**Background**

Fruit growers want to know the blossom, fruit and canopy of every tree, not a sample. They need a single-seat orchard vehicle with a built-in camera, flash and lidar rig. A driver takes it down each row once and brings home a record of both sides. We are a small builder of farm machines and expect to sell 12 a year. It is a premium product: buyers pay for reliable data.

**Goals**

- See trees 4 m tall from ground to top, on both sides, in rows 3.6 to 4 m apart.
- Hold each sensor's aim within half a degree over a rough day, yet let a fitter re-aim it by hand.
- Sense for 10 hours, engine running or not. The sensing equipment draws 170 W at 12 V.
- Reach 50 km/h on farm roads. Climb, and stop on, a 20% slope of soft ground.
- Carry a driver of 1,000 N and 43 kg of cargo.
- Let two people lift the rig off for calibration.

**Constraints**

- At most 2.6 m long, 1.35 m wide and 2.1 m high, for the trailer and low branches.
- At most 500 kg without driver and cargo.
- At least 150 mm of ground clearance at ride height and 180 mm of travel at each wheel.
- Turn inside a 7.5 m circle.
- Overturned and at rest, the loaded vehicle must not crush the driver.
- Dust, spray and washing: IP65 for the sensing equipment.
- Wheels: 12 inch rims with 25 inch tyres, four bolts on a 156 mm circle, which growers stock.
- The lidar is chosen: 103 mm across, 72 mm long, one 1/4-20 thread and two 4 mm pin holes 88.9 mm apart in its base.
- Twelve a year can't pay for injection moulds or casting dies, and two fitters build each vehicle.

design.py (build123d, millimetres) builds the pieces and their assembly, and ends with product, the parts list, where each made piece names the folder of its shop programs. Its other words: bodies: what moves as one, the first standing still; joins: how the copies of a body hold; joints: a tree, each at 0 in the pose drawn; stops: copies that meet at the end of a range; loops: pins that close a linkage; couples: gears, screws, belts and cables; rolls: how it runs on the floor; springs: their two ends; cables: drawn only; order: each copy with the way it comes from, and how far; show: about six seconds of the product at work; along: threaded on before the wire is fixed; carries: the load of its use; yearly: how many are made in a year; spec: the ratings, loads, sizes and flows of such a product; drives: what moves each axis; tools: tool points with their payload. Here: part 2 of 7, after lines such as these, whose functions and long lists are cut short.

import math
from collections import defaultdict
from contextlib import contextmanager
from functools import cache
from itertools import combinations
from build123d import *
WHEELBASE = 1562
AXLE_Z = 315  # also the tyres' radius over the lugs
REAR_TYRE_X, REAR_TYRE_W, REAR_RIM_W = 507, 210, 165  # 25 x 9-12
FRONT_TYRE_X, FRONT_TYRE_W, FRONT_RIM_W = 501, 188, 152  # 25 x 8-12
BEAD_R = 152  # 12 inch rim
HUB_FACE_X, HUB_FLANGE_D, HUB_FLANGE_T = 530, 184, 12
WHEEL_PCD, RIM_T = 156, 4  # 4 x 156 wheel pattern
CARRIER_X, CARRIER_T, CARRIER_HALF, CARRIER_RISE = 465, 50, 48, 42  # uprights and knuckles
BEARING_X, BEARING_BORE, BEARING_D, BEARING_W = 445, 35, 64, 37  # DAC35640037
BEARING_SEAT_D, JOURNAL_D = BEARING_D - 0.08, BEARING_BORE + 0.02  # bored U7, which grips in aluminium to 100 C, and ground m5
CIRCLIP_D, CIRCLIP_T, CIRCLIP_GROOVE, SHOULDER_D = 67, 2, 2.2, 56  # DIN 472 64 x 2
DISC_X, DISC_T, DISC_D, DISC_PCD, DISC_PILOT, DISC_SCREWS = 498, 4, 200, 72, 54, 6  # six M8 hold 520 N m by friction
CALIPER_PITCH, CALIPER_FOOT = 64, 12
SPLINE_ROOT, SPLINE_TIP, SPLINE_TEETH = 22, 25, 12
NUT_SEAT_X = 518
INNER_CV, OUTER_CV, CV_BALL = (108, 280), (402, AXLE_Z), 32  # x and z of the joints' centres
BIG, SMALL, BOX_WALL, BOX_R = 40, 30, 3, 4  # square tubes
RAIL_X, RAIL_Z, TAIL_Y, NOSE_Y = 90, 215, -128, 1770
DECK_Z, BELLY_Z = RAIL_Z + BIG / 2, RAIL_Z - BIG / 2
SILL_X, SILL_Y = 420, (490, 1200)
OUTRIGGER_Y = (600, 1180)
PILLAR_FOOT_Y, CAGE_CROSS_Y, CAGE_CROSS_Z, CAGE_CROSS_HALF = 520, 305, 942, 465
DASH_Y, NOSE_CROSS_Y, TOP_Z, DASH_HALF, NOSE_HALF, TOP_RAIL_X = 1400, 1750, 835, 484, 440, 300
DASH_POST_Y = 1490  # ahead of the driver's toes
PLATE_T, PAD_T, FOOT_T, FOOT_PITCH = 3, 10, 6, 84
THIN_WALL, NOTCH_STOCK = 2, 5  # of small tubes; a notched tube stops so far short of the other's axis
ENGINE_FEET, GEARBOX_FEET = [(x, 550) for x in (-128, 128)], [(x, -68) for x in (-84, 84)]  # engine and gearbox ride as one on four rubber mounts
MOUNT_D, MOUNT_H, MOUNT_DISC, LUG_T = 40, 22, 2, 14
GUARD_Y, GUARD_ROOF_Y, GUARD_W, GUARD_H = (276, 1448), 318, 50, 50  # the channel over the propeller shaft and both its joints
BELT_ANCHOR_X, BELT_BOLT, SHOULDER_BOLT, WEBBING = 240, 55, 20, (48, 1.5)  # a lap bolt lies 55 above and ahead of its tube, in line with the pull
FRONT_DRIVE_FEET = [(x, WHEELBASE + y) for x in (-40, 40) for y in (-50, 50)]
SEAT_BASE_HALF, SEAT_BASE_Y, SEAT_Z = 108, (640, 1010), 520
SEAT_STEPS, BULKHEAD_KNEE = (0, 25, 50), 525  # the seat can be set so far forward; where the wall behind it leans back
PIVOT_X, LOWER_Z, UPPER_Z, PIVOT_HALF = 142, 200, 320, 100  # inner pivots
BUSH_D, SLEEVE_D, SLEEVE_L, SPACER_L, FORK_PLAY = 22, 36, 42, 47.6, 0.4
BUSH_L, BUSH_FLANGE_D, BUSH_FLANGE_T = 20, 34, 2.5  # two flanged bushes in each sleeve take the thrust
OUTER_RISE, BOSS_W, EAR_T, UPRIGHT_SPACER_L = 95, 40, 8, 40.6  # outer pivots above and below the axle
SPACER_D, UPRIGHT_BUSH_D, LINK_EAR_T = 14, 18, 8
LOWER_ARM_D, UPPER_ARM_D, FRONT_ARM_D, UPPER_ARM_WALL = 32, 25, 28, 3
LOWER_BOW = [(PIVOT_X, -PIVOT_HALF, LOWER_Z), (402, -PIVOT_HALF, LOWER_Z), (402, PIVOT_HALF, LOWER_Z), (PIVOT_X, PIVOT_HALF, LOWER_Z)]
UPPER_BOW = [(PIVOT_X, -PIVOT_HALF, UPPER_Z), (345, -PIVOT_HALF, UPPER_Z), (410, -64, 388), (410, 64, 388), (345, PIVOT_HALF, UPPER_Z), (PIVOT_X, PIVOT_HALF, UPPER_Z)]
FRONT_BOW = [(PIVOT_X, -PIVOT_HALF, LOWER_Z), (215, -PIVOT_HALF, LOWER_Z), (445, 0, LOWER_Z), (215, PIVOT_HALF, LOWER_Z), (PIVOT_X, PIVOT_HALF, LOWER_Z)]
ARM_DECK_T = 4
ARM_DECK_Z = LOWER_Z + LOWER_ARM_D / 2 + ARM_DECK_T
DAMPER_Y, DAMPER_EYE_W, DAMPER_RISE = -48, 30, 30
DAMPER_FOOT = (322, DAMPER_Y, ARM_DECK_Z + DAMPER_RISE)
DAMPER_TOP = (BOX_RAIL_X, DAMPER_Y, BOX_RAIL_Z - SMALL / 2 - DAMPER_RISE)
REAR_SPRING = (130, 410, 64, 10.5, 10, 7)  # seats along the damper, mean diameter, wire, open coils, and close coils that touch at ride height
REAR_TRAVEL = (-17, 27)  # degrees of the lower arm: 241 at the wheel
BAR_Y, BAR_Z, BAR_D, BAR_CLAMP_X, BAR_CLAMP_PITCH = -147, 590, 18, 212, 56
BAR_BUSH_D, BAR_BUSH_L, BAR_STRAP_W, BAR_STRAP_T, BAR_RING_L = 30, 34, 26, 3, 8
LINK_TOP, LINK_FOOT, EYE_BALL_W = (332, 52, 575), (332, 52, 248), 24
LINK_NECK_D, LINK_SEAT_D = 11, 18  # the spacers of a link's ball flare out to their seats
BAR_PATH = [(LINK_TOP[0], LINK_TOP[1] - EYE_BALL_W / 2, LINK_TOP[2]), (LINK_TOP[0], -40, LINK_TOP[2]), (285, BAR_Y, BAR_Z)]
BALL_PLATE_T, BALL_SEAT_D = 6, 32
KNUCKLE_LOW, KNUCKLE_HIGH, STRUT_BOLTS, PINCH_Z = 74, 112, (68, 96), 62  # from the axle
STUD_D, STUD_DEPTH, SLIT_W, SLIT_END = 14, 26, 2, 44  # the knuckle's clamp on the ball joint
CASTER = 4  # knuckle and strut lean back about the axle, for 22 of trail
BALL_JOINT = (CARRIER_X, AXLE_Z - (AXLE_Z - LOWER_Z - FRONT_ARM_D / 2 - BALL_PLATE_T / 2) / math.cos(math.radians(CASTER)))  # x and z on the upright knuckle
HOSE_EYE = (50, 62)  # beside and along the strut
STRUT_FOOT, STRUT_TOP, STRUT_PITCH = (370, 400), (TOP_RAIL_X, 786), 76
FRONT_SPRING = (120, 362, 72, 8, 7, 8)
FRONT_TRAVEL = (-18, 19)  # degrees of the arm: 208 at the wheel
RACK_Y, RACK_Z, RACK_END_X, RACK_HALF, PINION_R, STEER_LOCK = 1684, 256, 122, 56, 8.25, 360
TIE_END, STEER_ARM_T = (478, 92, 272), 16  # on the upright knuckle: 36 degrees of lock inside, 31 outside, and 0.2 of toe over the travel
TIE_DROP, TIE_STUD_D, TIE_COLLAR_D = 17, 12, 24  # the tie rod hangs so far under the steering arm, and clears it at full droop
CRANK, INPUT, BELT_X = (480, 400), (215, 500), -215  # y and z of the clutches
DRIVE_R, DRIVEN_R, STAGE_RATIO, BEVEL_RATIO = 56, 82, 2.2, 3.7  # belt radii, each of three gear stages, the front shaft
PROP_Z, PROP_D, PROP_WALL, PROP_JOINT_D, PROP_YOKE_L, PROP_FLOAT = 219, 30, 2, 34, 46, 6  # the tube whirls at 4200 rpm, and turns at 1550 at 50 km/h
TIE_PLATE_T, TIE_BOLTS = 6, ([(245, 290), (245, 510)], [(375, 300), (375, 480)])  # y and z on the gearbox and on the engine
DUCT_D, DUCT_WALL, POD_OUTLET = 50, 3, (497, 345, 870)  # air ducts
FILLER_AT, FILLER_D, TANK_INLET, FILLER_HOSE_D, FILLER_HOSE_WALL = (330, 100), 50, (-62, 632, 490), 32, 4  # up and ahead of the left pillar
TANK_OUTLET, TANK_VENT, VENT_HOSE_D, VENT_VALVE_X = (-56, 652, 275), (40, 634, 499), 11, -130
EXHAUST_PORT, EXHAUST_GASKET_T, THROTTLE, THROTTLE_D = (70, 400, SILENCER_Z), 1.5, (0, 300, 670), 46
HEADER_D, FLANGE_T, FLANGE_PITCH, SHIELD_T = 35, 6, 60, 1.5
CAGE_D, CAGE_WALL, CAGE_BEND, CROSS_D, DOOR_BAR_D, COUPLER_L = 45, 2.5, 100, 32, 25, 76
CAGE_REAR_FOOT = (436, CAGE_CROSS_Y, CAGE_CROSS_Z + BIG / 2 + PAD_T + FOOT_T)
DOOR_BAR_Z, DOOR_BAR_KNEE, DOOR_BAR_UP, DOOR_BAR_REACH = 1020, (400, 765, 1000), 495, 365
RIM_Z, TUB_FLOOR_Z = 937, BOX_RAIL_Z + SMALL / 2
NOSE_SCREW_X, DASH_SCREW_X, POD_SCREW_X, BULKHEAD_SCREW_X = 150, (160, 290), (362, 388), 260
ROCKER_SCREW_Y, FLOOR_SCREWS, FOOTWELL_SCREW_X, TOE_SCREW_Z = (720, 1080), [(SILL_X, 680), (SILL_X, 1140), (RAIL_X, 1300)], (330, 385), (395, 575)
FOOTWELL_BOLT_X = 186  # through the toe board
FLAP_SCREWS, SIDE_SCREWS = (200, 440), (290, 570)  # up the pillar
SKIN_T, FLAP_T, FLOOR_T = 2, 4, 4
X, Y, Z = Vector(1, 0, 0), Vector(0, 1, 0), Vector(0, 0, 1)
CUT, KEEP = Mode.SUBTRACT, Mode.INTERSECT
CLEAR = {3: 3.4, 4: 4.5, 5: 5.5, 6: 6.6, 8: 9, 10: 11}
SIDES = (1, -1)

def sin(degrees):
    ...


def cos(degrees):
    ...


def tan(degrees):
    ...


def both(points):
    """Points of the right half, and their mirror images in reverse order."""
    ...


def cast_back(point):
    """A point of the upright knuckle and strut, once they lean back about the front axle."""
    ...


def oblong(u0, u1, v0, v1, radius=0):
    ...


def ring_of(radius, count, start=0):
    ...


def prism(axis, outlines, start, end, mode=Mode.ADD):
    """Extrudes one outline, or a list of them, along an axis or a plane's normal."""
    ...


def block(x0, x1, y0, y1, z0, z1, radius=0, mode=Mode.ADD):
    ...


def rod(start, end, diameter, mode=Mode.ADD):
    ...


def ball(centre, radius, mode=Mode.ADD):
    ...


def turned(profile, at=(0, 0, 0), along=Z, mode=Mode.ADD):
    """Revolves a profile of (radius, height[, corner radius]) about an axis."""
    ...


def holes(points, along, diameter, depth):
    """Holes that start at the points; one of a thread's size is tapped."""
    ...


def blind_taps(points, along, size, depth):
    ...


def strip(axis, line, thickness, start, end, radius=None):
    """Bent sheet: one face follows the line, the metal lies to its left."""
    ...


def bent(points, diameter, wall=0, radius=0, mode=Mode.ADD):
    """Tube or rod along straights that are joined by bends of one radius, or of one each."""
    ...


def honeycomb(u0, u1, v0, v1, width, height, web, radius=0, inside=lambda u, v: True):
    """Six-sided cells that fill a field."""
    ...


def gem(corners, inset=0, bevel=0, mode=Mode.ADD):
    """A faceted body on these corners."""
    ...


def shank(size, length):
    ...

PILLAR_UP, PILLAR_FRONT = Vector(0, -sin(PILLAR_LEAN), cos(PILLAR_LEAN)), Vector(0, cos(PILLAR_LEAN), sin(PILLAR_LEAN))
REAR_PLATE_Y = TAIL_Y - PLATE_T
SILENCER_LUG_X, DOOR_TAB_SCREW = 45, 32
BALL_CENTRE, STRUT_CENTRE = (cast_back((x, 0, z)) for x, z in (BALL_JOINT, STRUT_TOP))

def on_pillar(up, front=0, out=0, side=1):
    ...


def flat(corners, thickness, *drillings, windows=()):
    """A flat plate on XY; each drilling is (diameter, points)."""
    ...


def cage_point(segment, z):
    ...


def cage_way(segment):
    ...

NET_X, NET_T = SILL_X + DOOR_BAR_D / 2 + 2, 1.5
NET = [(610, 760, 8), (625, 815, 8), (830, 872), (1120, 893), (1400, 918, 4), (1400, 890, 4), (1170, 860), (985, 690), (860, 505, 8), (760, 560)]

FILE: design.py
NET_STRAPS = [(on_pillar(DOOR_BAR_UP, 280), PILLAR_FRONT, DOOR_BAR_D), (cage_point(4, 905), cage_way(4), CAGE_D)]
PHONE_CLIP, PHONE_REACH = Vector(DOOR_BAR_KNEE) * 0.6 + on_pillar(DOOR_BAR_UP, BIG / 2 + FLAP_T + DOOR_BAR_REACH) * 0.4, 60
HOLDER_HALF, HOLDER_SCREW = 16, 18


def make_side_net():
    meshes = [[(700, 785, 5), (835, 835, 5), (800, 620, 5)], [(870, 845, 5), (1085, 862, 5), (965, 725, 5), (850, 720, 5)], [(845, 690, 5), (940, 690, 5), (855, 560, 5), (825, 585, 5)]]
    return flat(NET, NET_T, windows=meshes)


def net_strap(centre, way, diameter):
    with BuildPart() as strap:
        rod(way * -10, way * 10, diameter + 3)
        block(diameter / 2 - 6, NET_X - centre.X, -8, 8, -6, 6)
        rod(way * -30, way * 30, diameter, CUT)
    return strap.part


def make_rear_net_strap():
    return net_strap(*NET_STRAPS[0])


def make_front_net_strap():
    return net_strap(*NET_STRAPS[1])


def make_left_rear_net_strap():
    return make_rear_net_strap().mirror(Plane.YZ)


def make_left_front_net_strap():
    return make_front_net_strap().mirror(Plane.YZ)


NET_ANCHOR = (352, 860)  # on the floor


def make_net_tether():
    """Holds a net's lower corner down, inside the rocker."""
    with BuildPart() as tether:
        strip("y", [(NET_X, 545), (NET_X, 490), (374, 372), (374, FLOOR_Z + 3)][::-1], NET_T, -12, 12)
    return tether.part


def make_tether_plate():
    with BuildPart() as plate:
        strip("y", [(NET_ANCHOR[0] - 12, FLOOR_Z), (372.5, FLOOR_Z), (372.5, FLOOR_Z + 30)], SKIN_T, -14, 14)
        holes([(NET_ANCHOR[0], 0, FLOOR_Z)], Z, CLEAR[6], SKIN_T)
    return plate.part


def holder_half(way):
    """z runs along the bar that the two halves grip."""
    block(way * 0.5, way * HOLDER_HALF, -HOLDER_SCREW - 6, HOLDER_SCREW + 6, -12, 12, 3)
    rod((0, 0, -12), (0, 0, 12), DOOR_BAR_D, CUT)
    holes([(0, side * HOLDER_SCREW, 0) for side in SIDES], X * way, 4 if way > 0 else CLEAR[4], HOLDER_HALF)


def make_phone_holder():
    with BuildPart() as holder:
        holder_half(1)
        rod((HOLDER_HALF, 0, 0), (PHONE_REACH, 0, 0), 14)
        block(PHONE_REACH, PHONE_REACH + 80, -30, 30, -7, 12)
        block(PHONE_REACH + 4, PHONE_REACH + 76, -31, 31, 2, 12, mode=CUT)
    return holder.part


def make_holder_cap():
    with BuildPart() as cap:
        holder_half(-1)
    return cap.part


def make_phone():
    with BuildPart() as phone:
        block(PHONE_REACH + 4, PHONE_REACH + 76, -74, 74, 2, 11, 9)
    return phone.part


def make_door_bar_tab():
    return flat(oblong(-16, 16, -DOOR_TAB_SCREW - 12, 18, 8), FLAP_T, (CLEAR[6], [(0, -DOOR_TAB_SCREW)]))


# ======================================================================== floor and inner panels

FLOOR_Z, BULKHEAD_Y, TOE_Y, FOOTWELL_Y = DECK_Z + FLOOR_T, OUTRIGGER_Y[0] + BIG / 2, DASH_POST_Y - BIG / 2, OUTRIGGER_Y[1] + BIG / 2
TOE_BOARD = [(1388, DECK_Z + 2), (TOE_Y, 366), (TOE_Y, 602), (1384, 742)]  # its front face: up over the front drive, and back under the steering shaft
PEDAL_OUT, PEDAL_Z, PEDAL_SCREWS, PEDAL_SWING = 30, 500, (30, 58), 14  # the pads lie 730 from the hip point
PEDAL_X = [RAIL_X + side * (BIG / 2 + PEDAL_OUT) for side in (-1, 1)]  # brake and throttle, on either side of the right dash post
BOARD_BUSHES = [(160, 455), (-48, 546), (-48, 574), (-22, 560)]  # throttle, two brake lines, brake switch
LEVER_AT, LEVER_SCREW, LEVER_PIN, LEVER_SWING, LEVER_LEAD = (290, 980), 28, 50, 30, (310, 480)  # gear lever on the floor
BULKHEAD_BUSHES = [LEVER_LEAD, TANK_VENT[::2]]
# Centre, width, height and depth of the units ahead of the toe board
TOE_UNITS = {"Engine control unit": ((0, 446), 110, 100, 34), "Brake manifold": ((-141, 505), 56, 44, 20)}


def make_floor_pan():
    """One half; the other is the same piece turned over."""
    edge, seat, guard, toe = SILL_X + BIG / 2 - 4, SEAT_BASE_HALF + 1, GUARD_W / 2 + 1, TOE_BOARD[0][0] - 3
    plan = [(guard, SEAT_BASE_Y[1] + 5), (seat, SEAT_BASE_Y[1] + 5, 5), (seat, BULKHEAD_Y + 4), (edge, BULKHEAD_Y + 4), (edge, FOOTWELL_Y - 4), (300, FOOTWELL_Y - 4), (200, 1280), (200, toe), (guard, toe)]
    return flat(plan, FLOOR_T, (CLEAR[6], FLOOR_SCREWS + [NET_ANCHOR] + [(LEVER_AT[0], LEVER_AT[1] + side * LEVER_SCREW) for side in SIDES]))


def make_pedal_plate():
    return flat([(0, 2), (PEDAL_OUT + 18, 2, 8), (PEDAL_OUT + 18, 78, 8), (0, 78)], PAD_T, (CLEAR[6], [(PEDAL_OUT, z) for z in PEDAL_SCREWS]))


def make_cable_bush():
    return revolved([(5.5, 1.5), (8.5, 1.5), (8.5, 0), (6.9, 0), (6.9, -SKIN_T), (7.4, -SKIN_T), (6.9, -6), (5.5, -6)])


def make_toe_board():
    screws_ = [(side * x, z) for side in SIDES for x in (RAIL_X, FOOTWELL_BOLT_X) for z in TOE_SCREW_Z] + [(x, PEDAL_Z + dz) for x in PEDAL_X for dz in PEDAL_SCREWS]
    units = [p for unit in TOE_UNITS.values() for p in unit_screws(unit)]
    ramp = Plane((0, *TOE_BOARD[0]), x_dir=X, z_dir=X.cross(Vector(0, *TOE_BOARD[1]) - Vector(0, *TOE_BOARD[0])))
    with BuildPart() as board:
        strip("x", TOE_BOARD, SKIN_T, -200, 200)
        prism(ramp, oblong(-GUARD_W / 2 - 2, GUARD_W / 2 + 2, -10, 13, 4), -5, 5, CUT)
        for diameter, points in ((CLEAR[6], screws_), (CLEAR[5], units), (14, BOARD_BUSHES)):
            holes([(x, TOE_Y, z) for x, z in points], -Y, diameter, SKIN_T)
    return board.part


def make_bulkhead():
    face = CAGE_CROSS_Y + BIG / 2
    with BuildPart() as bulkhead:
        strip("x", [(face, CAGE_CROSS_Z + 16), (face, 915), (BULKHEAD_Y, BULKHEAD_KNEE), (BULKHEAD_Y, BELLY_Z + 4)], SKIN_T, -396, 396)
        block(-RAIL_X - 24, RAIL_X + 24, 0, 700, 0, BELLY_Z + GUARD_H + 3, mode=CUT)
        slope = Plane((0, face, 915), x_dir=X, z_dir=X.cross(Vector(0, face - BULKHEAD_Y, 915 - BULKHEAD_KNEE)))
        prism(slope, [[(side * x, up) for x, up in ((330, -32), (400, -58), (400, 80), (330, 80))] for side in SIDES], -60, 60, CUT)
        holes([(side * BULKHEAD_SCREW_X, face, CAGE_CROSS_Z) for side in SIDES] + [(side * x, BULKHEAD_Y, RAIL_Z) for side in SIDES for x in FOOTWELL_SCREW_X[:1]], Y, CLEAR[6], SKIN_T)
        holes([(x, BULKHEAD_Y, z) for x, z in BULKHEAD_BUSHES], Y, 14, SKIN_T)
        holes([(TANK_INLET[0], BULKHEAD_Y, TANK_INLET[2])], Y, FILLER_HOSE_D + 24, SKIN_T)
        prism("y", [oblong(side * (BELT_ANCHOR_X - 2), side * (BELT_ANCHOR_X + PAD_T + 2), 0, DECK_Z + 70, 3) for side in SIDES], BULKHEAD_Y, BULKHEAD_Y + SKIN_T, CUT)
    return bulkhead.part


def footwell(side):
    """Splash wall behind a front wheel."""
    line = [(548, FOOTWELL_Y), (304, FOOTWELL_Y), (204, 1284), (204, TOE_Y), (FOOTWELL_BOLT_X - 14, TOE_Y)]
    with BuildPart() as wall:
        strip("z", [(side * x, y) for x, y in (line[::-1] if side > 0 else line)], SKIN_T, BELLY_Z + 4, 760)
        prism("y", [(side * x, z) for x, z in ((160, DECK_Z + 4), (312, DECK_Z + 4), (312, 190), (420, 190), (511, 350), (540, 500), (540, 525), (465, 532), (400, 600), (400, 680), (368, 730), (368, 770), (160, 770))], 1100, TOE_Y + 20, KEEP)
        prism("x", [(1100, 180), (1400, 180), (1400, DECK_Z + 4), (TOE_Y - 14, 335), (TOE_Y - 14, 372), (TOE_Y + 20, 372), (TOE_Y + 20, 598), (TOE_Y - 14, 598), (TOE_Y - 14, 635), (1380, 770), (1100, 770)], -600, 600, KEEP)
        holes([(side * x, FOOTWELL_Y, RAIL_Z) for x in FOOTWELL_SCREW_X] + [(side * FOOTWELL_BOLT_X, TOE_Y, z) for z in TOE_SCREW_Z], Y, CLEAR[6], SKIN_T)
    return wall.part


def make_right_footwell():
    return footwell(1)


def make_left_footwell():
    return footwell(-1)


def make_mud_flap():
    corners = [(-16, 70, 10), (212, 70, 10), (214, 330, 20), (132, 460, 10), (128, 560, 10), (-16, 600, 10)]
    return flat(corners, FLAP_T, (CLEAR[6], [(0, up) for up in FLAP_SCREWS]))


def side_panel(*drillings):
    """On the pillar's outer face: x toward the front, y up the pillar."""
    corners = [(-18, 40, 5), (95, 10, 5), (165, 215, 10), (135, 380, 10), (150, 500, 10), (55, 660, 10), (-18, 660, 5)]
    return flat(corners, FLAP_T, (CLEAR[6], [(0, up) for up in SIDE_SCREWS]), *drillings)


def make_side_panel():
    return side_panel()


def make_filler_panel():
    """The left side panel, with the hole for the fuel filler"""
    return side_panel((FILLER_D + 0.5, [FILLER_AT[::-1]]))


def intake_pod(side):
    top, wall = CAGE_CROSS_Z + BIG / 2 + 3, 3
    ridge, foot = [(458, 228, top), (472, 368, top)], (520, 188, 890)
    corners = [(348, 228, top), *ridge, (348, 368, top), foot, (541, 398, 890), (348, 188, 890), (348, 398, 890)]
    along = Vector(ridge[1]) - Vector(ridge[0])
    vent = Plane(ridge[0], x_dir=along, z_dir=(Vector(foot) - Vector(ridge[0])).cross(along))
    x, y, mouth = POD_OUTLET
    with BuildPart() as room:
        gem(corners, wall)
        block(CAGE_CROSS_HALF + 1 + wall, 600, 287 + wall, 450, 899, top, mode=KEEP)
    with BuildPart() as plenum:  # gathers the air behind the grille for a duct
        gem(corners, wall / 2)
        block(CAGE_CROSS_HALF + 1, 600, 287, 450, 896, top, mode=KEEP)
        rod(POD_OUTLET, (x, y, 897), DUCT_D)
        add(room.part, mode=CUT)
        holes([POD_OUTLET], Z, DUCT_D - 2 * wall, 900 - mouth)
    with BuildPart() as pod:
        gem(corners)
        gem(corners, wall, mode=CUT)
        block(300, 600, 100, 450, 800, 896, mode=CUT)
        block(300, 502, 100, 286, 880, RIM_Z + 2, mode=CUT)
        block(300, 352, 100, 450, 880, top + 1, mode=CUT)
        block(300, 448, 280, 450, 880, top - wall, mode=CUT)
        block(300, CAGE_CROSS_HALF + 1, CAGE_CROSS_Y - 21, CAGE_CROSS_Y + 21, 880, top - wall, mode=CUT)
        block(CAGE_REAR_FOOT[0] - 29, CAGE_REAR_FOOT[0] + 29, CAGE_CROSS_Y - 57, CAGE_CROSS_Y + 57, top - 22, top + 1, 11, CUT)
        add(plenum.part)
        prism(vent, honeycomb(6, 140, -82, -12, 19, 12, 4), -5, 5, CUT)
        holes([(x, CAGE_CROSS_Y, top) for x in POD_SCREW_X], -Z, CLEAR[6], wall)
        if side < 0:
            mirror(about=Plane.YZ, mode=Mode.REPLACE)
    return pod.part


def make_right_intake_pod():
    return intake_pod(1)


def make_left_intake_pod():
    return intake_pod(-1)


def make_dash_insert():
    return flat([(146, 783, 8), (304, 783, 8), (304, 882, 8), (146, 895, 8)], PLATE_T, (CLEAR[6], [(x, TOP_Z) for x in DASH_SCREW_X]), (20, SWITCHES))


# ======================================================================== suspension


def bow(path, diameter):
    """A suspension arm's bent tube, notched at both ends for its sleeves."""
    with BuildPart() as tube:
        bent(bow_path(path), diameter, UPPER_ARM_WALL if path is UPPER_BOW else CAGE_WALL, 2 * diameter)
        rod((0, -PIVOT_HALF - 30, 0), (0, PIVOT_HALF + 30, 0), SLEEVE_D, CUT)
    return tube.part


def bow_path(path):
    points = [Vector(p) - Vector(PIVOT_X, 0, path[0][2]) for p in path]
    return [points[0] + X * NOTCH_STOCK, *points[1:-1], points[-1] + X * NOTCH_STOCK]


def make_lower_arm_bow():
    return bow(LOWER_BOW, LOWER_ARM_D)


def make_upper_arm_bow():
    return bow(UPPER_BOW, UPPER_ARM_D)


def make_front_arm_bow():
    return bow(FRONT_BOW, FRONT_ARM_D)


def tube_profile(bore, diameter, start, end, edge=0.5):
    a, b = bore / 2, diameter / 2
    return [(a, start + edge), (a + edge, start), (b - edge, start), (b, start + edge), (b, end - edge), (b - edge, end), (a + edge, end), (a, end - edge)]


def revolved(profile):
    with BuildPart() as piece:
        turned(profile)
    return piece.part


def make_pivot_sleeve():
    return revolved(tube_profile(BUSH_D, SLEEVE_D, -SLEEVE_L / 2, SLEEVE_L / 2))

def make_pivot_bush():
    """z = 0 under its flange; 0.08 tight in its sleeve."""
    bore, seat, rim = SPACER_D / 2 + 0.15, BUSH_D / 2 + 0.04, BUSH_FLANGE_D / 2
    return revolved([(bore, -BUSH_L), (seat - 0.5, -BUSH_L), (seat, 0.5 - BUSH_L), (seat, 0), (rim, 0), (rim, BUSH_FLANGE_T), (bore + 0.5, BUSH_FLANGE_T), (bore, BUSH_FLANGE_T - 0.5)])


def make_pivot_spacer():
    """The bolt clamps this between the bracket's ears, and the bush turns on it."""
    return revolved(tube_profile(10.1, SPACER_D, -SPACER_L / 2, SPACER_L / 2, 0.3))


def make_arm_cross_tube():
    """Under the damper, between the legs of a lower arm."""
    with BuildPart() as tube:
        turned(oblong(LOWER_ARM_D / 2 - CAGE_WALL, LOWER_ARM_D / 2, 2 * NOTCH_STOCK - PIVOT_HALF, PIVOT_HALF - 2 * NOTCH_STOCK), along=Y)
        for side in SIDES:
            rod((-30, side * PIVOT_HALF, 0), (30, side * PIVOT_HALF, 0), LOWER_ARM_D, CUT)
    return tube.part


def ear_line(path, rise):
    x, _, z = path[len(path) // 2]
    return Vector(x, 0, z), Vector(CARRIER_X - x, 0, AXLE_Z + rise - z)


def ear(path, rise, diameter):
    reach, root = ear_line(path, rise)[1].length, diameter / 2 + 6
    return flat([(2, -root), (reach + 14, -13, 12), (reach + 14, 13, 12), (2, root)], EAR_T, (diameter, [(0, 0)]), (10.3, [(reach, 0)]))


def make_lower_arm_ear():
    return ear(LOWER_BOW, -OUTER_RISE, LOWER_ARM_D)


def make_upper_arm_ear():
    return ear(UPPER_BOW, OUTER_RISE, UPPER_ARM_D)


def make_arm_deck():
    return flat(oblong(262, 348, -PIVOT_HALF - 4, PIVOT_HALF + 4, 8), ARM_DECK_T, (24, [(286, 0)]))


def make_link_ear():
    rise = LINK_FOOT[2] - ARM_DECK_Z
    return flat([(-13, 0), (13, 0), (13, rise + 13, 13), (-13, rise + 13, 13)], LINK_EAR_T, (8.5, [(0, rise)]))


def make_ball_joint_plate():
    return flat(both_ways([(305, 66, 8), (345, 56, 20), (430, 28, 30), (BALL_JOINT[0] + 26, 28, 25)]), BALL_PLATE_T, (BALL_SEAT_D, [(BALL_JOINT[0], 0)]))


def both_ways(points):
    return [(u, -v, *r) for u, v, *r in points] + points[::-1]


def carrier(low, high, arm=0):
    """Bearing carrier: z is the wheel's axis, outboard from the inner face; y is up. arm: the side along x of its steering arm."""
    floor, neck, under, tip = BEARING_X - CARRIER_X + CARRIER_T / 2, BOSS_W / 2, TIE_END[2] + TIE_DROP - AXLE_Z, TIE_END[1] + 14
    plain = [(neck, -44, 9), (CARRIER_HALF, -CARRIER_RISE, 6)]
    horn = [(neck, -44, 9), (CARRIER_HALF - 2, -CARRIER_RISE, 6), (CARRIER_HALF + 14, under, 20), (tip, under, 6), (tip, under + STEER_ARM_T, 6), (CARRIER_HALF, under + STEER_ARM_T, 20)]
    flanks = [[(side * u, v, r) for u, v, r in [(neck, -low, 6), *(horn if side == arm else plain), (CARRIER_HALF, CARRIER_RISE, 6), (neck, 52, 9), (neck, high, 6)]] for side in SIDES]
    prism("z", flanks[0] + flanks[1][::-1], 0, CARRIER_T)
    seat, clip = BEARING_SEAT_D / 2, floor + BEARING_W
    groove = [(seat, clip), (CIRCLIP_D / 2, clip), (CIRCLIP_D / 2, clip + CIRCLIP_GROOVE), (seat, clip + CIRCLIP_GROOVE)]
    turned([(0, 0), (SHOULDER_D / 2, 0), (SHOULDER_D / 2, floor), (seat, floor), *groove, (seat, CARRIER_T - 0.5), (seat + 0.5, CARRIER_T), (0, CARRIER_T)], mode=CUT)
    for side in [-arm] if arm else SIDES:
        blind_taps([(side * CARRIER_HALF, way * CALIPER_PITCH / 2, CARRIER_T / 2) for way in SIDES], X * -side, 8, 16)
    if arm:
        holes([(arm * TIE_END[1], under, TIE_END[0] - CARRIER_X + CARRIER_T / 2)], Y, TIE_STUD_D, STEER_ARM_T)


def make_rear_upright():
    with BuildPart() as upright:
        carrier(OUTER_RISE + 15, OUTER_RISE + 15)
        holes([(-BOSS_W / 2, side * OUTER_RISE, CARRIER_T / 2) for side in SIDES], X, UPRIGHT_BUSH_D, BOSS_W)
    return upright.part


def make_upright_bush():
    return revolved(tube_profile(SPACER_D + 0.06, UPRIGHT_BUSH_D + 0.05, -BOSS_W / 2 - 0.1, BOSS_W / 2 + 0.1, 0.4))  # 0.05 tight in the upright


def make_upright_spacer():
    return revolved(tube_profile(10.1, SPACER_D, -UPRIGHT_SPACER_L / 2, UPRIGHT_SPACER_L / 2, 0.3))


def front_knuckle(side):
    with BuildPart() as knuckle:
        carrier(KNUCKLE_LOW, KNUCKLE_HIGH, side)
        holes([(-BOSS_W / 2, y, CARRIER_T / 2) for y in STRUT_BOLTS], X, 10.2, BOSS_W)
        holes([(-BOSS_W / 2, -PINCH_Z, CARRIER_T / 2 - 9)], X, 8.2, BOSS_W)
        turned([(0, 0), (STUD_D / 2, 0), (STUD_D / 2, STUD_DEPTH), (0, STUD_DEPTH + STUD_D / 2 / tan(59))], (0, -KNUCKLE_LOW, CARRIER_T / 2), Y, CUT)
        block(-SLIT_W / 2, SLIT_W / 2, -KNUCKLE_LOW, -SLIT_END, 0, CARRIER_T, mode=CUT)  # the pinch bolt draws this slit shut
    return knuckle.part


def make_right_front_knuckle():
    return front_knuckle(1)


def make_left_front_knuckle():
    return front_knuckle(-1)


def make_ball_joint_housing():
    seat, plate = BALL_SEAT_D / 2 + 0.025, BALL_PLATE_T / 2  # 0.05 tight in its plate
    collar = plate + 1.6 + 2.6  # the groove and the edge beyond it, to DIN 471
    with BuildPart() as housing:
        turned([(0, -14), (15, -14), (19, -8), (19, -plate), (seat, -plate), (seat, plate), (15.15, plate), (15.15, plate + 1.6), (15.9, plate + 1.6), (15.9, collar - 0.5), (15.4, collar), (12, collar), (10, 6), (0, 6)])
        ball((0, 0, 0), 11.05, CUT)
    return housing.part


def make_ball_joint_clip():
    with BuildPart() as clip:
        turned(oblong(15.15, 19, 0, 1.5))
        block(-40, 0, -2, 2, -1, 3, mode=CUT)
    return clip.part


def make_ball_joint_stud():
    seat = AXLE_Z - KNUCKLE_LOW - BALL_JOINT[1]
    with BuildPart() as stud:
        turned([(0, 0), (5, 0), (5, seat - 5), (9, seat - 2), (9, seat), (STUD_D / 2 - 0.01, seat), (STUD_D / 2 - 0.01, seat + 22), (6, seat + 23), (0, seat + 23)])
        ball((0, 0, 0), 11)
        holes([(-9, -10, AXLE_Z - PINCH_Z - BALL_JOINT[1])], Y, 8.2, 20)
    return stud.part


def swung(point, angle):
    """A point of a right lower arm, after the arm has dropped by this angle."""
    hinge = Vector(PIVOT_X, 0, LOWER_Z)
    return hinge + (Vector(point) - hinge).rotate(Axis.Y, angle)


DAMPER_L = (Vector(DAMPER_TOP) - Vector(DAMPER_FOOT)).length
DAMPER_STROKE = [(Vector(DAMPER_TOP) - swung(DAMPER_FOOT, angle)).length - DAMPER_L for angle in REAR_TRAVEL]
STRUT_WAY = Vector(STRUT_TOP[0] - STRUT_FOOT[0], 0, STRUT_TOP[1] - STRUT_FOOT[1])
STRUT_L = STRUT_WAY.length
STRUT = Plane((STRUT_FOOT[0], 0, STRUT_FOOT[1]), x_dir=Y.cross(STRUT_WAY), z_dir=STRUT_WAY)


def strut_stroke(angle):
    seen, reach = STRUT.to_local_coords(Vector(BALL_JOINT[0], 0, BALL_JOINT[1])), (STRUT_CENTRE - swung(BALL_CENTRE, angle)).length
    return math.sqrt(reach**2 - seen.X**2) + seen.Z - STRUT_L


STRUT_STROKE = [strut_stroke(angle) for angle in FRONT_TRAVEL]
DAMPER_GLAND, STRUT_GLAND = 290, 240


def damper_tube(start, gland, diameter, spring):
    seat, radius = spring[0], (spring[2] + spring[3]) / 2 + 1
    turned([(0, start), (diameter / 2 - 4, start), (diameter / 2, start + 5), (diameter / 2, seat - 14), (radius, seat - 6), (radius, seat), (diameter / 2, seat), (diameter / 2, gland - 2), (diameter / 2 - 2, gland), (8.05, gland), (8.05, gland - 14), (16.1, gland - 14), (16.1, start + 5), (0, start + 5)])


def damper_rod(top, gland, stroke, spring):
    """Piston, rod, bump stop and upper spring seat."""
    piston, stop, seat, radius = gland - 14 - stroke[1], gland - stroke[0], spring[1], (spring[2] + spring[3]) / 2 + 1
    turned([(0, piston - 14), (16, piston - 14), (16, piston), (8, piston), (8, stop), (15, stop), (19, seat), (radius, seat), (radius, seat + 4), (5, seat + 9), (5, top), (0, top)])


def make_damper_body():
    with BuildPart() as body:
        damper_tube(34, DAMPER_GLAND, 42, REAR_SPRING)
        rod((0, 0, 0), (0, 0, 35), 24)
        turned(tube_profile(0.1, 30, -DAMPER_EYE_W / 2, DAMPER_EYE_W / 2), along=Y)
        holes([(0, -20, 0)], Y, 10.1, 40)
    return body.part


def make_damper_rod():
    with BuildPart() as piece:
        damper_rod(DAMPER_L - 10, DAMPER_GLAND, DAMPER_STROKE, REAR_SPRING)
        rod((0, 0, REAR_SPRING[1]), (0, 0, DAMPER_L - 8), 18)
        rod((0, -DAMPER_EYE_W / 2, DAMPER_L), (0, DAMPER_EYE_W / 2, DAMPER_L), 30)
        holes([(0, -20, DAMPER_L)], Y, 10.1, 40)
    return piece.part


def coil(start, end, diameter, wire, open_coils, close_coils):
    """A spring of two rates: the close coils at its top work only while the wheel hangs."""
    turns, close = open_coils + close_coils, wire + 0.6
    wide = (end - start - wire - close * close_coils) / open_coils
    rise = lambda turn: wire / 2 + wide * min(turn, open_coils) + close * max(turn - open_coils, 0)
    path = Edge.make_spline([Vector(u, v, rise(k / 12)) for k, (u, v) in enumerate(ring_of(diameter / 2, 12) * turns + [(diameter / 2, 0)])])
    with BuildPart() as spring:
        with BuildSketch(Plane(path @ 0, z_dir=path % 0)):
            Circle(wire / 2)
        sweep(path=path, is_frenet=True)
    return spring.part


def make_rear_spring():
    return coil(*REAR_SPRING)


def make_front_spring():
    return coil(*FRONT_SPRING)


def make_strut_body():
    bolts = [STRUT.to_local_coords(Vector(CARRIER_X, 0, AXLE_Z + z)) for z in STRUT_BOLTS]
    with BuildPart() as body:
        damper_tube(0, STRUT_GLAND, 44, FRONT_SPRING)
        for side in SIDES:
            prism("y", [(-8, 2), (bolts[0].X + 14, bolts[0].Z - 16, 8), (bolts[1].X + 16, bolts[1].Z + 12, 8), (-8, 48)], side * (BOSS_W + FORK_PLAY) / 2, side * ((BOSS_W + FORK_PLAY) / 2 + 4))
            block(-7, 7, side * 20, side * (HOSE_EYE[0] + 7), HOSE_EYE[1] - 2, HOSE_EYE[1] + 2, 3)
            holes([(0, side * HOSE_EYE[0], HOSE_EYE[1] - 2)], Z, 8, 4)
        holes([(p.X, -30, p.Z) for p in bolts], Y, 10.2, 60)
    return body.part


def make_strut_rod():
    with BuildPart() as piece:
        damper_rod(STRUT_L, STRUT_GLAND, STRUT_STROKE, FRONT_SPRING)
        ball((0, 0, STRUT_L), 12)
    return piece.part


def make_strut_mount():
    top = TOP_Z - BIG / 2 - STRUT_CENTRE.Z
    with BuildPart() as mount:
        turned([(0, -3), (14, -3), (22, top - 6), (0, top - 6)])
        block(-20, 20, -STRUT_PITCH / 2 - 14, STRUT_PITCH / 2 + 14, top - 8, top, 12)
        ball((0, 0, 0), 12.05, CUT)
        holes([(0, side * STRUT_PITCH / 2, top) for side in SIDES], -Z, 8, 8)
    return mount.part


def bar_path():
    return [Vector(p) - Vector(0, BAR_Y, BAR_Z) for p in both(BAR_PATH)]


def make_anti_roll_bar():
    path = bar_path()
    with BuildPart() as bar:
        bent(path, BAR_D, 0, 2.5 * BAR_D)
        blind_taps([path[0], path[-1]], -Y, 8, 20)
    return bar.part


def bush_outline(radius):
    """Round behind the bar, and flat on the rear plate."""
    back = REAR_PLATE_Y - BAR_Y
    return [(back, -radius), (back, radius), (-radius, radius, radius), (-radius, -radius, radius)]


def make_bar_bush():
    """Its lips keep it in the strap."""
    with BuildPart() as bush:
        prism("x", bush_outline(BAR_BUSH_D / 2), -BAR_BUSH_L / 2, BAR_BUSH_L / 2)
        for side in SIDES:
            prism("x", bush_outline(BAR_BUSH_D / 2 + 2), side * BAR_STRAP_W / 2, side * BAR_BUSH_L / 2)
        holes([(-BAR_BUSH_L / 2, 0, 0)], X, BAR_D + 0.2, BAR_BUSH_L)
    return bush.part


def make_bar_clamp():
    back, half = REAR_PLATE_Y - BAR_Y, BAR_STRAP_W / 2
    with BuildPart() as clamp:
        prism("x", bush_outline(BAR_BUSH_D / 2 + BAR_STRAP_T), -half, half)
        prism("y", oblong(-half, half, -39, 39, 8), back - BAR_STRAP_T, back)
        prism("x", bush_outline(BAR_BUSH_D / 2), -half, half, CUT)
        holes([(0, back, side * BAR_CLAMP_PITCH / 2) for side in SIDES], -Y, CLEAR[8], BAR_STRAP_T)
    return clamp.part


def make_bar_ring():
    """Crimped on inside a bush, it keeps the bar from walking sideways."""
    return revolved(tube_profile(BAR_D, BAR_D + 8, 0, BAR_RING_L))


LINK_L = LINK_TOP[2] - LINK_FOOT[2]
TIE_INNER = Vector(RACK_END_X, RACK_Y - 11 - EYE_BALL_W / 2, RACK_Z)
TIE_OUTER, TIE_AXIS = cast_back(TIE_END), Z.rotate(Axis.X, CASTER)


def eyed_rod(length, diameter, far_axis):
    with BuildPart() as link:
        turned([(0, 11), (3.4, 11), (3.4, 20), (7, 26), (7, 44), (diameter / 2, 44), (diameter / 2, length - 44), (7, length - 44), (7, length - 26), (3.4, length - 20), (3.4, length - 11), (0, length - 11)])
        for centre, axis in ((Vector(), Y), (Z * length, far_axis)):
            rod(centre - axis * 3.5, centre + axis * 3.5, 28)
            ball(centre, 10.05, CUT)
    return link.part


def make_bar_link():
    return eyed_rod(LINK_L, 10, Y)


def make_tie_rod():
    return eyed_rod((TIE_OUTER - TIE_INNER).length, 12, X)


HOSE_TIE_X, HOSE_RISE = 270, UPPER_ARM_D / 2 + 2.5  # a brake hose lies on each upper arm


def make_hose_tie():
    radius = UPPER_ARM_D / 2
    with BuildPart() as tie:
        for grow, mode in ((1.2, Mode.ADD), (0, CUT)):
            prism("z", oblong(-radius - grow, radius + grow, -radius - grow, radius + 5.5 + grow, radius + grow), -2.5, 2.5, mode)
    return tie.part


def make_tie_rod_stud():
    """Forged in one with its ball; the nut draws its collar against the steering arm, in whose reamed hole it fits"""
    shank_, collar, top = TIE_STUD_D / 2, TIE_COLLAR_D / 2, TIE_DROP + STEER_ARM_T
    with BuildPart() as stud:
        turned([(0, 0), (6.5, 0), (6.5, 8), (7.5, TIE_DROP - 3, 2), (collar, TIE_DROP - 3), (collar, TIE_DROP), (shank_ - 0.01, TIE_DROP), (shank_ - 0.01, top), (shank_, top), (shank_, top + 19), (shank_ - 1, top + 20), (0, top + 20)])
        ball((0, 0, 0), 10)
    return stud.part


def make_rod_end_ball():
    """The tie rod's inner ball: an M10 screw draws its collar against the rack"""
    half, collar = EYE_BALL_W / 2, TIE_COLLAR_D / 2
    with BuildPart() as piece:
        turned([(0, -half), (8, -half), (8, half - 3), (collar, half - 3), (collar, half), (0, half)])
        ball((0, 0, 0), 10)
        holes([(0, 0, -20)], Z, 10.1, 40)
    return piece.part


def make_link_ball():
    """A rod end's ball, drawn in one with its two cone spacers"""
    half, neck, seat = EYE_BALL_W / 2, LINK_NECK_D / 2, LINK_SEAT_D / 2
    with BuildPart() as piece:
        turned([(0, -half), (seat, -half), (seat, 1 - half), (neck, 4 - half), (neck, half - 4), (seat, half - 1), (seat, half), (0, half)])
        ball((0, 0, 0), 10)
        holes([(0, 0, -20)], Z, 8.1, 40)
    return piece.part


# ======================================================================== hubs, brakes and wheels: z is outboard


def spline(play=0):
    step = 360 / SPLINE_TEETH
    return [((d / 2 - play) * cos(k * step + a), (d / 2 - play) * sin(k * step + a)) for k in range(SPLINE_TEETH) for d, a in ((SPLINE_ROOT, -11), (SPLINE_TIP, -4), (SPLINE_TIP, 4), (SPLINE_ROOT, 11))]


def make_wheel_hub():
    """z is measured from the vehicle's middle plane, less BEARING_X."""
    seat, disc, face, nut = BEARING_W, DISC_X - BEARING_X, HUB_FACE_X - BEARING_X, NUT_SEAT_X - BEARING_X
    with BuildPart() as hub:
        turned([(10.75, 1), (JOURNAL_D / 2 - 1, 1), (JOURNAL_D / 2, 2), (JOURNAL_D / 2, seat), (22, seat), (22, disc - 2), (DISC_PILOT / 2, disc - 2), (DISC_PILOT / 2, disc + DISC_T), (45, disc + DISC_T), (45, face - HUB_FLANGE_T), (HUB_FLANGE_D / 2 - 1, face - HUB_FLANGE_T), (HUB_FLANGE_D / 2, face - HUB_FLANGE_T + 1), (HUB_FLANGE_D / 2, face), (30, face), (30, face + 7), (29, face + 8), (24, face + 8), (24, nut), (10.75, nut)])
        prism("z", spline(), 0, face, CUT)
        holes([(*p, face) for p in ring_of(WHEEL_PCD / 2, 4, 45)], -Z, 10, HUB_FLANGE_T)
        blind_taps([(*p, disc + DISC_T) for p in ring_of(DISC_PCD / 2, DISC_SCREWS)], Z, 8, 14)
    return hub.part


def make_wheel_bearing():
    with BuildPart() as bearing:
        turned(tube_profile(52.2, BEARING_D, 0, BEARING_W, 1))
        for z in (10, BEARING_W - 10):
            with Locations((0, 0, z)):
                Torus(24.5, 4.1, mode=CUT)
    return bearing.part


def make_wheel_bearing_inner_ring():
    with BuildPart() as ring:
        turned([(BEARING_BORE / 2, 0), (23, 0), (23, 2), (26, 2), (26, 3), (23, 3), (23, BEARING_W - 3), (26, BEARING_W - 3), (26, BEARING_W - 2), (23, BEARING_W - 2), (23, BEARING_W), (BEARING_BORE / 2, BEARING_W)])
        for z in (10, BEARING_W - 10):
            with Locations((0, 0, z)):
                Torus(24.5, 4.05)
    return ring.part


def make_circlip():
    with BuildPart() as clip:
        turned(oblong(29, CIRCLIP_D / 2 - 0.05, 0, CIRCLIP_T))
        block(0, 40, -6, 6, -1, 3, mode=CUT)
    return clip.part


def make_brake_disc():
    return flat(oblong(-DISC_D / 2, DISC_D / 2, -DISC_D / 2, DISC_D / 2, DISC_D / 2), DISC_T, (DISC_PILOT + 0.3, [(0, 0)]), (8.4, ring_of(DISC_PCD / 2, DISC_SCREWS)), (24, ring_of(58, DISC_SCREWS, 30)), (7, ring_of(86, 16)))


def make_brake_caliper():
    """x points away from the axle; z = 0 is the carrier's middle plane."""
    disc = DISC_X - CARRIER_X
    with BuildPart() as caliper:
        prism("x", oblong(-42, 42, -13, 13, 8), CARRIER_HALF, CARRIER_HALF + CALIPER_FOOT)
        prism("z", [(CARRIER_HALF + 2, -19), (104, -19), (104, 19), (CARRIER_HALF + 2, 19)], -10, 12)
        prism("z", [(72, -21, 6), (110, -21, 10), (118, 0, 40), (110, 21, 10), (72, 21, 6)], 0, disc + 16)
        rod((88, 0, -16), (88, 0, 0), 34)
        block(60, DISC_D / 2 + 3, -40, 40, disc - 0.4, disc + DISC_T + 0.4, mode=CUT)
        holes([(CARRIER_HALF, side * CALIPER_PITCH / 2, 0) for side in SIDES], X, CLEAR[8], CALIPER_FOOT)
    return caliper.part


def rim(width, centre):
    half, face = width / 2, HUB_FACE_X - centre
    outer = [(BEAD_R + 14, half + 6), (BEAD_R + 14, half), (BEAD_R, half), (BEAD_R, half - 24), (BEAD_R - 9, half - 34)]
    inner = [(BEAD_R - 12, half - 33), (BEAD_R - 3, half - 23), (BEAD_R - 3, half + 3, 3), (BEAD_R + 10, half + 3)]
    with BuildPart() as wheel:
        turned(outer + [(p[0], -p[1]) for p in outer[::-1]] + [(p[0], -p[1], *p[2:]) for p in inner[::-1]] + inner)
        turned([(30.2, face), (98, face), (112, face + 14), (128, face + 14), (BEAD_R - 11, face + 4), (BEAD_R - 11, face + 8), (129, face + 17), (111, face + 17), (96, face + RIM_T), (30.2, face + RIM_T)])
        holes([(*p, face) for p in ring_of(WHEEL_PCD / 2, 4, 45)], Z, CLEAR[10], RIM_T)
        holes([(*p, face) for p in ring_of(120, 8, 22.5)], Z, 14, 20)
    return wheel.part


def make_rear_rim():
    return rim(REAR_RIM_W, REAR_TYRE_X)


def make_front_rim():
    return rim(FRONT_RIM_W, FRONT_TYRE_X)


def tyre_body(top, half, bead, start=BEAD_R + 15, mode=Mode.ADD):
    """A round-shouldered solid from the axis out to top; its walls leave the bead at start."""
    crown, widest = Vector(top - half / 8, 0.62 * half), Vector(top - 0.62 * half, half)
    with BuildSketch(Plane.XZ) as section:
        with BuildLine():
            tread = ThreePointArc((crown.X, -crown.Y), (top, 0), crown)
            shoulder = TangentArc(crown, widest, tangent=tread % 1)
            wall = TangentArc(widest, (start, bead), tangent=shoulder % 1)
            foot = Line((start, bead), (0, bead))
            mirror([shoulder, wall, foot], Plane.XZ)
            Line((0, bead), (0, -bead))
        make_face()
    revolve(section.sketch, Axis.Z, mode=mode)


def tyre(width, rim_width, depth, pitches, lugs):
    """Lugs: outlines of (round the tyre, across it), repeated half a pitch on for the other side."""
    half, bead, crown = width / 2 - 6, rim_width / 2, AXLE_Z - depth
    with BuildPart() as envelope:
        tyre_body(AXLE_Z, width / 2, bead)
        tyre_body(crown - 3, half - 3, bead + 1, mode=CUT)
    with BuildPart() as blocks:
        prism("x", lugs, 215, AXLE_Z + 5)
        add(envelope.part, mode=KEEP)
    with BuildPart() as piece:
        tyre_body(crown, half, bead)
        other_side = blocks.part.mirror(Plane.XY)
        add([(other_side if k % 2 else blocks.part).rotate(Axis.Z, 180 * k / pitches, transform=True) for k in range(2 * pitches)])
        tyre_body(crown - 8, half - 8, bead - 12, mode=CUT)
        rod((0, 0, -width), (0, 0, width), 2 * BEAD_R, CUT)
    return piece.part


def make_rear_tyre():
    long_lug = [(40, -10), (20, -4), (-2, 42), (-28, 62), (-34, 120), (-12, 120), (-8, 75), (16, 55)]
    short_lug = [(-54, 35), (-74, 35), (-98, 69), (-104, 120), (-84, 120), (-80, 76)]
    return tyre(REAR_TYRE_W, REAR_RIM_W, 21, 11, [long_lug, short_lug])


def make_front_tyre():
    return tyre(FRONT_TYRE_W, FRONT_RIM_W, 12, 22, [[(-14, -3), (12, -3), (24, 32), (-6, 32)], [(-44, 44), (-14, 44), (-6, 70), (-6, 104), (-36, 104), (-36, 72)]])


# ======================================================================== driveline

SHAFT_L = math.dist(INNER_CV, OUTER_CV)
OUTPUT = (0, INNER_CV[1])
GEAR_SHAFTS = [(OUTPUT[0] + (INPUT[0] - OUTPUT[0]) * k / 3, OUTPUT[1] + (INPUT[1] - OUTPUT[1]) * k / 3) for k in range(4)]
PINION = math.dist(OUTPUT, INPUT) / 3 / (1 + STAGE_RATIO)
GEAR, CASE_HALF = PINION * STAGE_RATIO, 56
SPEED_SENSOR = Vector(-CASE_HALF - 22, 165, 385)
PROP_Y, BEVEL_Y, BEVEL_D = (285, WHEELBASE - 115), 10, 26  # the shoulders of the two splined shafts
PROP_CROSS_Y, PROP_PIN = (PROP_Y[0] + PROP_FLOAT + PROP_YOKE_L, PROP_Y[1] - PROP_YOKE_L), 15
PAN_Z, BELT_CASE_X, ENGINE_HALF, INPUT_D = DECK_Z + PAD_T, -150, 105, 30
ENGINE_Z = PAN_Z + MOUNT_H
BELT_CASE_BOLTS = [(CRANK[0] + u, CRANK[1] + v) for u, v in ring_of(62, 3, 90)]
INPUT_BOLTS = [(INPUT[0] + u, INPUT[1] + v) for u, v in ring_of(44, 3, 90)]


def make_outer_cv_joint():
    shoulder, nut = BEARING_X - OUTER_CV[0], NUT_SEAT_X - OUTER_CV[0]
    with BuildPart() as joint:
        turned([(0, -6), (38, -6), (38, 24, 8), (22, 36), (22, shoulder), (10, shoulder), (10, nut + 29), (9, nut + 30), (0, nut + 30)])
        prism("z", spline(0.06), shoulder + 3, nut - 3)
        ball((0, 0, 0), CV_BALL + 0.1, CUT)
    return joint.part


def make_half_shaft():
    boot = [(14, 22), (14, 33), (22, 39), (17, 43), (23, 48), (16, 53), (21, 59), (14, 65), (14, 76), (11, 76)]
    with BuildPart() as shaft:
        turned([(0, 0)] + boot + [(r, SHAFT_L - z) for r, z in boot[::-1]] + [(0, SHAFT_L)])
        for z in (0, SHAFT_L):
            ball((0, 0, z), CV_BALL - 4.1)
    return shaft.part


def make_cv_cage():
    """A ring between the shaft's ball and the joint's bell."""
    with BuildPart() as cage:
        ball((0, 0, 0), CV_BALL)
        ball((0, 0, 0), CV_BALL - 4, CUT)
        block(-CV_BALL - 1, CV_BALL + 1, -CV_BALL - 1, CV_BALL + 1, -7, 7, mode=KEEP)
    return cage.part


def make_inner_cv_joint():
    with BuildPart() as joint:
        turned([(0, 6), (38, 6), (38, -24, 8), (20, -36), (0, -36)])
        prism("z", spline(0.06), -90, -35)
        ball((0, 0, 0), CV_BALL + 0.1, CUT)
    return joint.part


def case(corners, rooms, shafts, feet=()):
    prism("x", corners, -CASE_HALF, CASE_HALF)
    for (y, z), radius in rooms:
        rod((-46, y, z), (46, y, z), 2 * radius, CUT)
    for (y, z), diameter in shafts:
        holes([(-CASE_HALF, y, z)], X, diameter, 2 * CASE_HALF)
    if feet:
        holes([(x, y, BELLY_Z) for x, y in feet], Z, 10, 18)


def bevel_bore(start, way):
    turned([(0, -0.1), (BEVEL_D / 2 + 2.1, -0.1), (BEVEL_D / 2 + 2.1, 24.1), (BEVEL_D / 2 + 0.05, 24.1), (BEVEL_D / 2 + 0.05, 280), (0, 280)], (0, start, PROP_Z), Y * way, CUT)


def make_gearbox_case():
    sump, (x, y) = BELLY_Z + 5, GEARBOX_FEET[1]
    corners = [(-82, sump, 10), (270, sump, 10), (270, 540, 40), (200, 570, 40), (-82, 340, 50)]
    with BuildPart() as gearbox:
        case(corners, [(p, GEAR + 3) for p in GEAR_SHAFTS[:3]] + [(INPUT, PINION + 4), ((190, 320), 66)], [(OUTPUT, 44.1)] + [(p, 20.1) for p in GEAR_SHAFTS[1:3]])
        for side in SIDES:
            block(side * 48, side * (x + 18), y - 20, y + 20, ENGINE_Z, ENGINE_Z + LUG_T, 6)
        turned([(0, 0), (54, 0), (54, 20), (34, 26), (46, -CASE_HALF - BELT_CASE_X), (0, -CASE_HALF - BELT_CASE_X)], (BELT_CASE_X, *INPUT), X)  # carries the bearing behind the clutch
        for p in TIE_BOLTS[0]:
            rod((CASE_HALF - 4, *p), (ENGINE_HALF, *p), 30)
        rod(SPEED_SENSOR, SPEED_SENSOR + X * 26, 24)  # speed and gear sensor
        holes([(BELT_CASE_X, *INPUT)], X, INPUT_D + 0.1, CASE_HALF - BELT_CASE_X)
        holes([(BELT_CASE_X, *p) for p in INPUT_BOLTS], X, 8, 20)
        holes([(ENGINE_HALF, *p) for p in TIE_BOLTS[0]], -X, 10, 24)
        holes([(*p, ENGINE_Z) for p in GEARBOX_FEET], Z, CLEAR[10], LUG_T)
        bevel_bore(BEVEL_Y, 1)
    return gearbox.part


def make_tie_plate():
    """With the belt case on the other side, it makes one unit of engine and gearbox"""
    (a, b), (c, d) = TIE_BOLTS
    corners = [(a[0] - 17, a[1] - 18, 14), (c[0] + 17, c[1] - 16, 14), (d[0] + 17, d[1] + 14, 14), (b[0] - 17, b[1] + 21, 14)]
    return flat(corners, TIE_PLATE_T, (10.5, [a, b, c, d]), windows=[oblong(275, 345, 325, 455, 25)])


def make_mount_stud():
    return revolved(shank(10, 9) + [(MOUNT_D / 2, 0), (MOUNT_D / 2, MOUNT_DISC), (0, MOUNT_DISC)])


def make_mount_rubber():
    top = MOUNT_H - MOUNT_DISC
    return revolved([(0, MOUNT_DISC), (MOUNT_D / 2, MOUNT_DISC), (MOUNT_D / 2 - 2, MOUNT_H / 2, 20), (MOUNT_D / 2, top), (8, top), (8, MOUNT_H - 13), (0, MOUNT_H - 13)])


def make_mount_socket():
    top = MOUNT_H - MOUNT_DISC
    return revolved([(0, MOUNT_H - 13), (8, MOUNT_H - 13), (8, top), (MOUNT_D / 2, top), (MOUNT_D / 2, MOUNT_H), (5, MOUNT_H), (5, MOUNT_H - 12), (0, MOUNT_H - 12)])


def output_shaft(radius, x=25.5):
    with BuildPart() as shaft:
        rod((-CASE_HALF, 0, 0), (CASE_HALF, 0, 0), 44)
        rod((x - 9, 0, 0), (x + 9, 0, 0), 2 * radius)
        prism("x", spline(), -CASE_HALF, CASE_HALF, CUT)
    return shaft.part


def make_gearbox_output():
    return output_shaft(GEAR - 0.2)


def lay_shaft(x):
    with BuildPart() as shaft:
        rod((-CASE_HALF, 0, 0), (CASE_HALF, 0, 0), 20)
        rod((x - 9, 0, 0), (x + 9, 0, 0), 2 * PINION - 0.4)
        rod((x - 39, 0, 0), (x - 21, 0, 0), 2 * GEAR - 0.4)
    return shaft.part


def make_third_stage_shaft():
    return lay_shaft(25)


def make_second_stage_shaft():
    return lay_shaft(-5)

def clutch_nose(y=0, z=0):
    prism("x", [(y + u, z + v) for u, v in spline(0.06)], BELT_X - 40, BELT_X + 40)
    holes([(BELT_X - 40, y, z)], X, 10, 26)


def make_gearbox_input():
    with BuildPart() as shaft:
        rod((BELT_X + 40, 0, 0), (CASE_HALF, 0, 0), INPUT_D)
        rod((BELT_X + 40, 0, 0), (BELT_X + 48, 0, 0), 36)
        rod((-44, 0, 0), (-26, 0, 0), 2 * PINION - 0.4)
        clutch_nose()
    return shaft.part


def bevel_shaft(start, end, way):
    with BuildPart() as shaft:
        rod((0, start, 0), (0, end, 0), BEVEL_D)
        rod((0, start, 0), (0, start + way * 24, 0), BEVEL_D + 4)
        prism("y", spline(0.06), end, end + way * 30)
        if way < 0:
            holes([(0, end - PROP_PIN, -20)], Z, 6, 40)
    return shaft.part


def make_gearbox_front_output():
    return bevel_shaft(BEVEL_Y, PROP_Y[0], 1)


def make_front_drive_pinion():
    return bevel_shaft(WHEELBASE - BEVEL_Y, PROP_Y[1], -1)


def make_front_drive_case():
    with BuildPart() as drive:
        case([(WHEELBASE + y, z, r) for y, z, r in ((-110, BELLY_Z, 10), (78, BELLY_Z, 10), (78, 360, 77), (-70, 360, 60), (-110, 260, 20))], [((WHEELBASE, OUTPUT[1]), GEAR + 2)], [((WHEELBASE, OUTPUT[1]), 44.1)], FRONT_DRIVE_FEET)
        bevel_bore(WHEELBASE - BEVEL_Y, -1)
    return drive.part


def make_front_drive_output():
    """The ring gear with its roller clutches, which take the two hubs along once the rear wheels slip."""
    with BuildPart() as gear:
        rod((-CASE_HALF, 0, 0), (CASE_HALF, 0, 0), 44)
        rod((16.5, 0, 0), (34.5, 0, 0), 2 * GEAR - 0.4)
        holes([(-CASE_HALF, 0, 0)], X, 34.06, 2 * CASE_HALF)
        for side in SIDES:
            rod((side * 0.95, 0, 0), (side * 46, 0, 0), 38.06, CUT)
    return gear.part


def make_front_drive_hub():
    with BuildPart() as hub:
        turned([(0, 1), (19, 1), (19, 45.95), (17, 45.95), (17, CASE_HALF), (0, CASE_HALF)])
        prism("z", spline(), 10, CASE_HALF, CUT)
    return hub.part


def propeller_fork(centre, way, pins):
    """Opens the end of a round bar along z into a fork whose pin bores lie along pins."""
    place = Plane((0, 0, centre), x_dir=pins, z_dir=Z * way)
    prism(place, [oblong(-11, 11, -20, 20), oblong(-20, 20, 7.5, 20), oblong(-20, 20, -20, -7.5)], -11, 20, CUT)
    rod(place.origin - pins * 20, place.origin + pins * 20, 8, CUT)


def make_propeller_shaft():
    """A tube from cross to cross. It is drawn in line: its joints bend only as the mounts and the frame give."""
    length, radius = PROP_CROSS_Y[1] - PROP_CROSS_Y[0], PROP_JOINT_D / 2
    end = [(0, -8), (radius, -8), (radius, 17), (PROP_D / 2, 23)]
    with BuildPart() as shaft:
        turned(end + [(r, length - z) for r, z in end[::-1]])
        rod((0, 0, 26), (0, 0, length - 26), PROP_D - 2 * PROP_WALL, CUT)
        propeller_fork(0, -1, X)
        propeller_fork(length, 1, X)
    return shaft.part


def make_propeller_yoke():
    with BuildPart() as piece:
        turned(tube_profile(0.1, PROP_JOINT_D, 0, PROP_YOKE_L + 8))
        prism("z", spline(), 0, 32, CUT)
        propeller_fork(PROP_YOKE_L, 1, Y)
        holes([(0, -20, PROP_PIN)], Y, 6, 40)
    return piece.part


def make_propeller_cross():
    """Drawn in one with its bearing cups, which are pressed into the forks"""
    with BuildPart() as cross:
        for way in (X, Y):
            rod(way * -16, way * 16, 8)
            rod(way * -10.95, way * 10.95, 10)
        ball((0, 0, 0), 8)
    return cross.part


def make_spring_pin():
    return revolved(tube_profile(3.6, 6, -16, 16, 0.4))


BELT_COVER_SCREWS = [(INPUT[0] - 60, INPUT[1] + 124), (INPUT[0] - 20, INPUT[1] - 136), (CRANK[0] + 55, CRANK[1] + 98), (CRANK[0] - 10, CRANK[1] - 112)]


def flange_screws(centre):
    return [Vector(centre) + Z * (side * FLANGE_PITCH / 2) for side in SIDES]


def make_engine():
    y, z = CRANK
    with BuildPart() as engine:
        prism("x", [(345, ENGINE_Z, 15), (600, ENGINE_Z, 15), (600, 490, 60), (345, 520, 30)], -ENGINE_HALF, ENGINE_HALF)
        block(-142, 142, ENGINE_FEET[0][1] - 20, ENGINE_FEET[0][1] + 20, ENGINE_Z, ENGINE_Z + LUG_T, 12)
        prism("x", [(400, 480), (520, 480), (465, 640), (350, 620)], -58, 58)
        prism("x", [(340, 612, 6), (470, 630, 6), (452, 716, 16), (338, 716, 16)], -70, 70)
        rod((BELT_CASE_X, y, z), (135, y, z), 160)
        rod(THROTTLE, Vector(THROTTLE) + Y * 45, THROTTLE_D)
        rod((-60, 322, 330), (90, 322, 330), 62)  # starter
        rod((ENGINE_HALF, 530, 462), (148, 530, 462), 68)  # oil filter
        rod((-45, y, z), (45, y, z), 150, CUT)
        rod((0, y - 10, z + 40), (0, 410, 620), 99, CUT)
        rod((BELT_CASE_X, y, z), (110, y, z), 35.1, CUT)
        holes([THROTTLE], Y, THROTTLE_D - 6, 20)
        holes([EXHAUST_PORT], -X, HEADER_D - 4, 20)
        holes(flange_screws(EXHAUST_PORT), -X, 8, 16)
        holes([(*p, ENGINE_Z) for p in ENGINE_FEET], Z, CLEAR[10], LUG_T)
        holes([(ENGINE_HALF, *p) for p in TIE_BOLTS[1]], -X, 10, 24)
        holes([(BELT_CASE_X, *p) for p in BELT_CASE_BOLTS], X, 8, 20)
    return engine.part
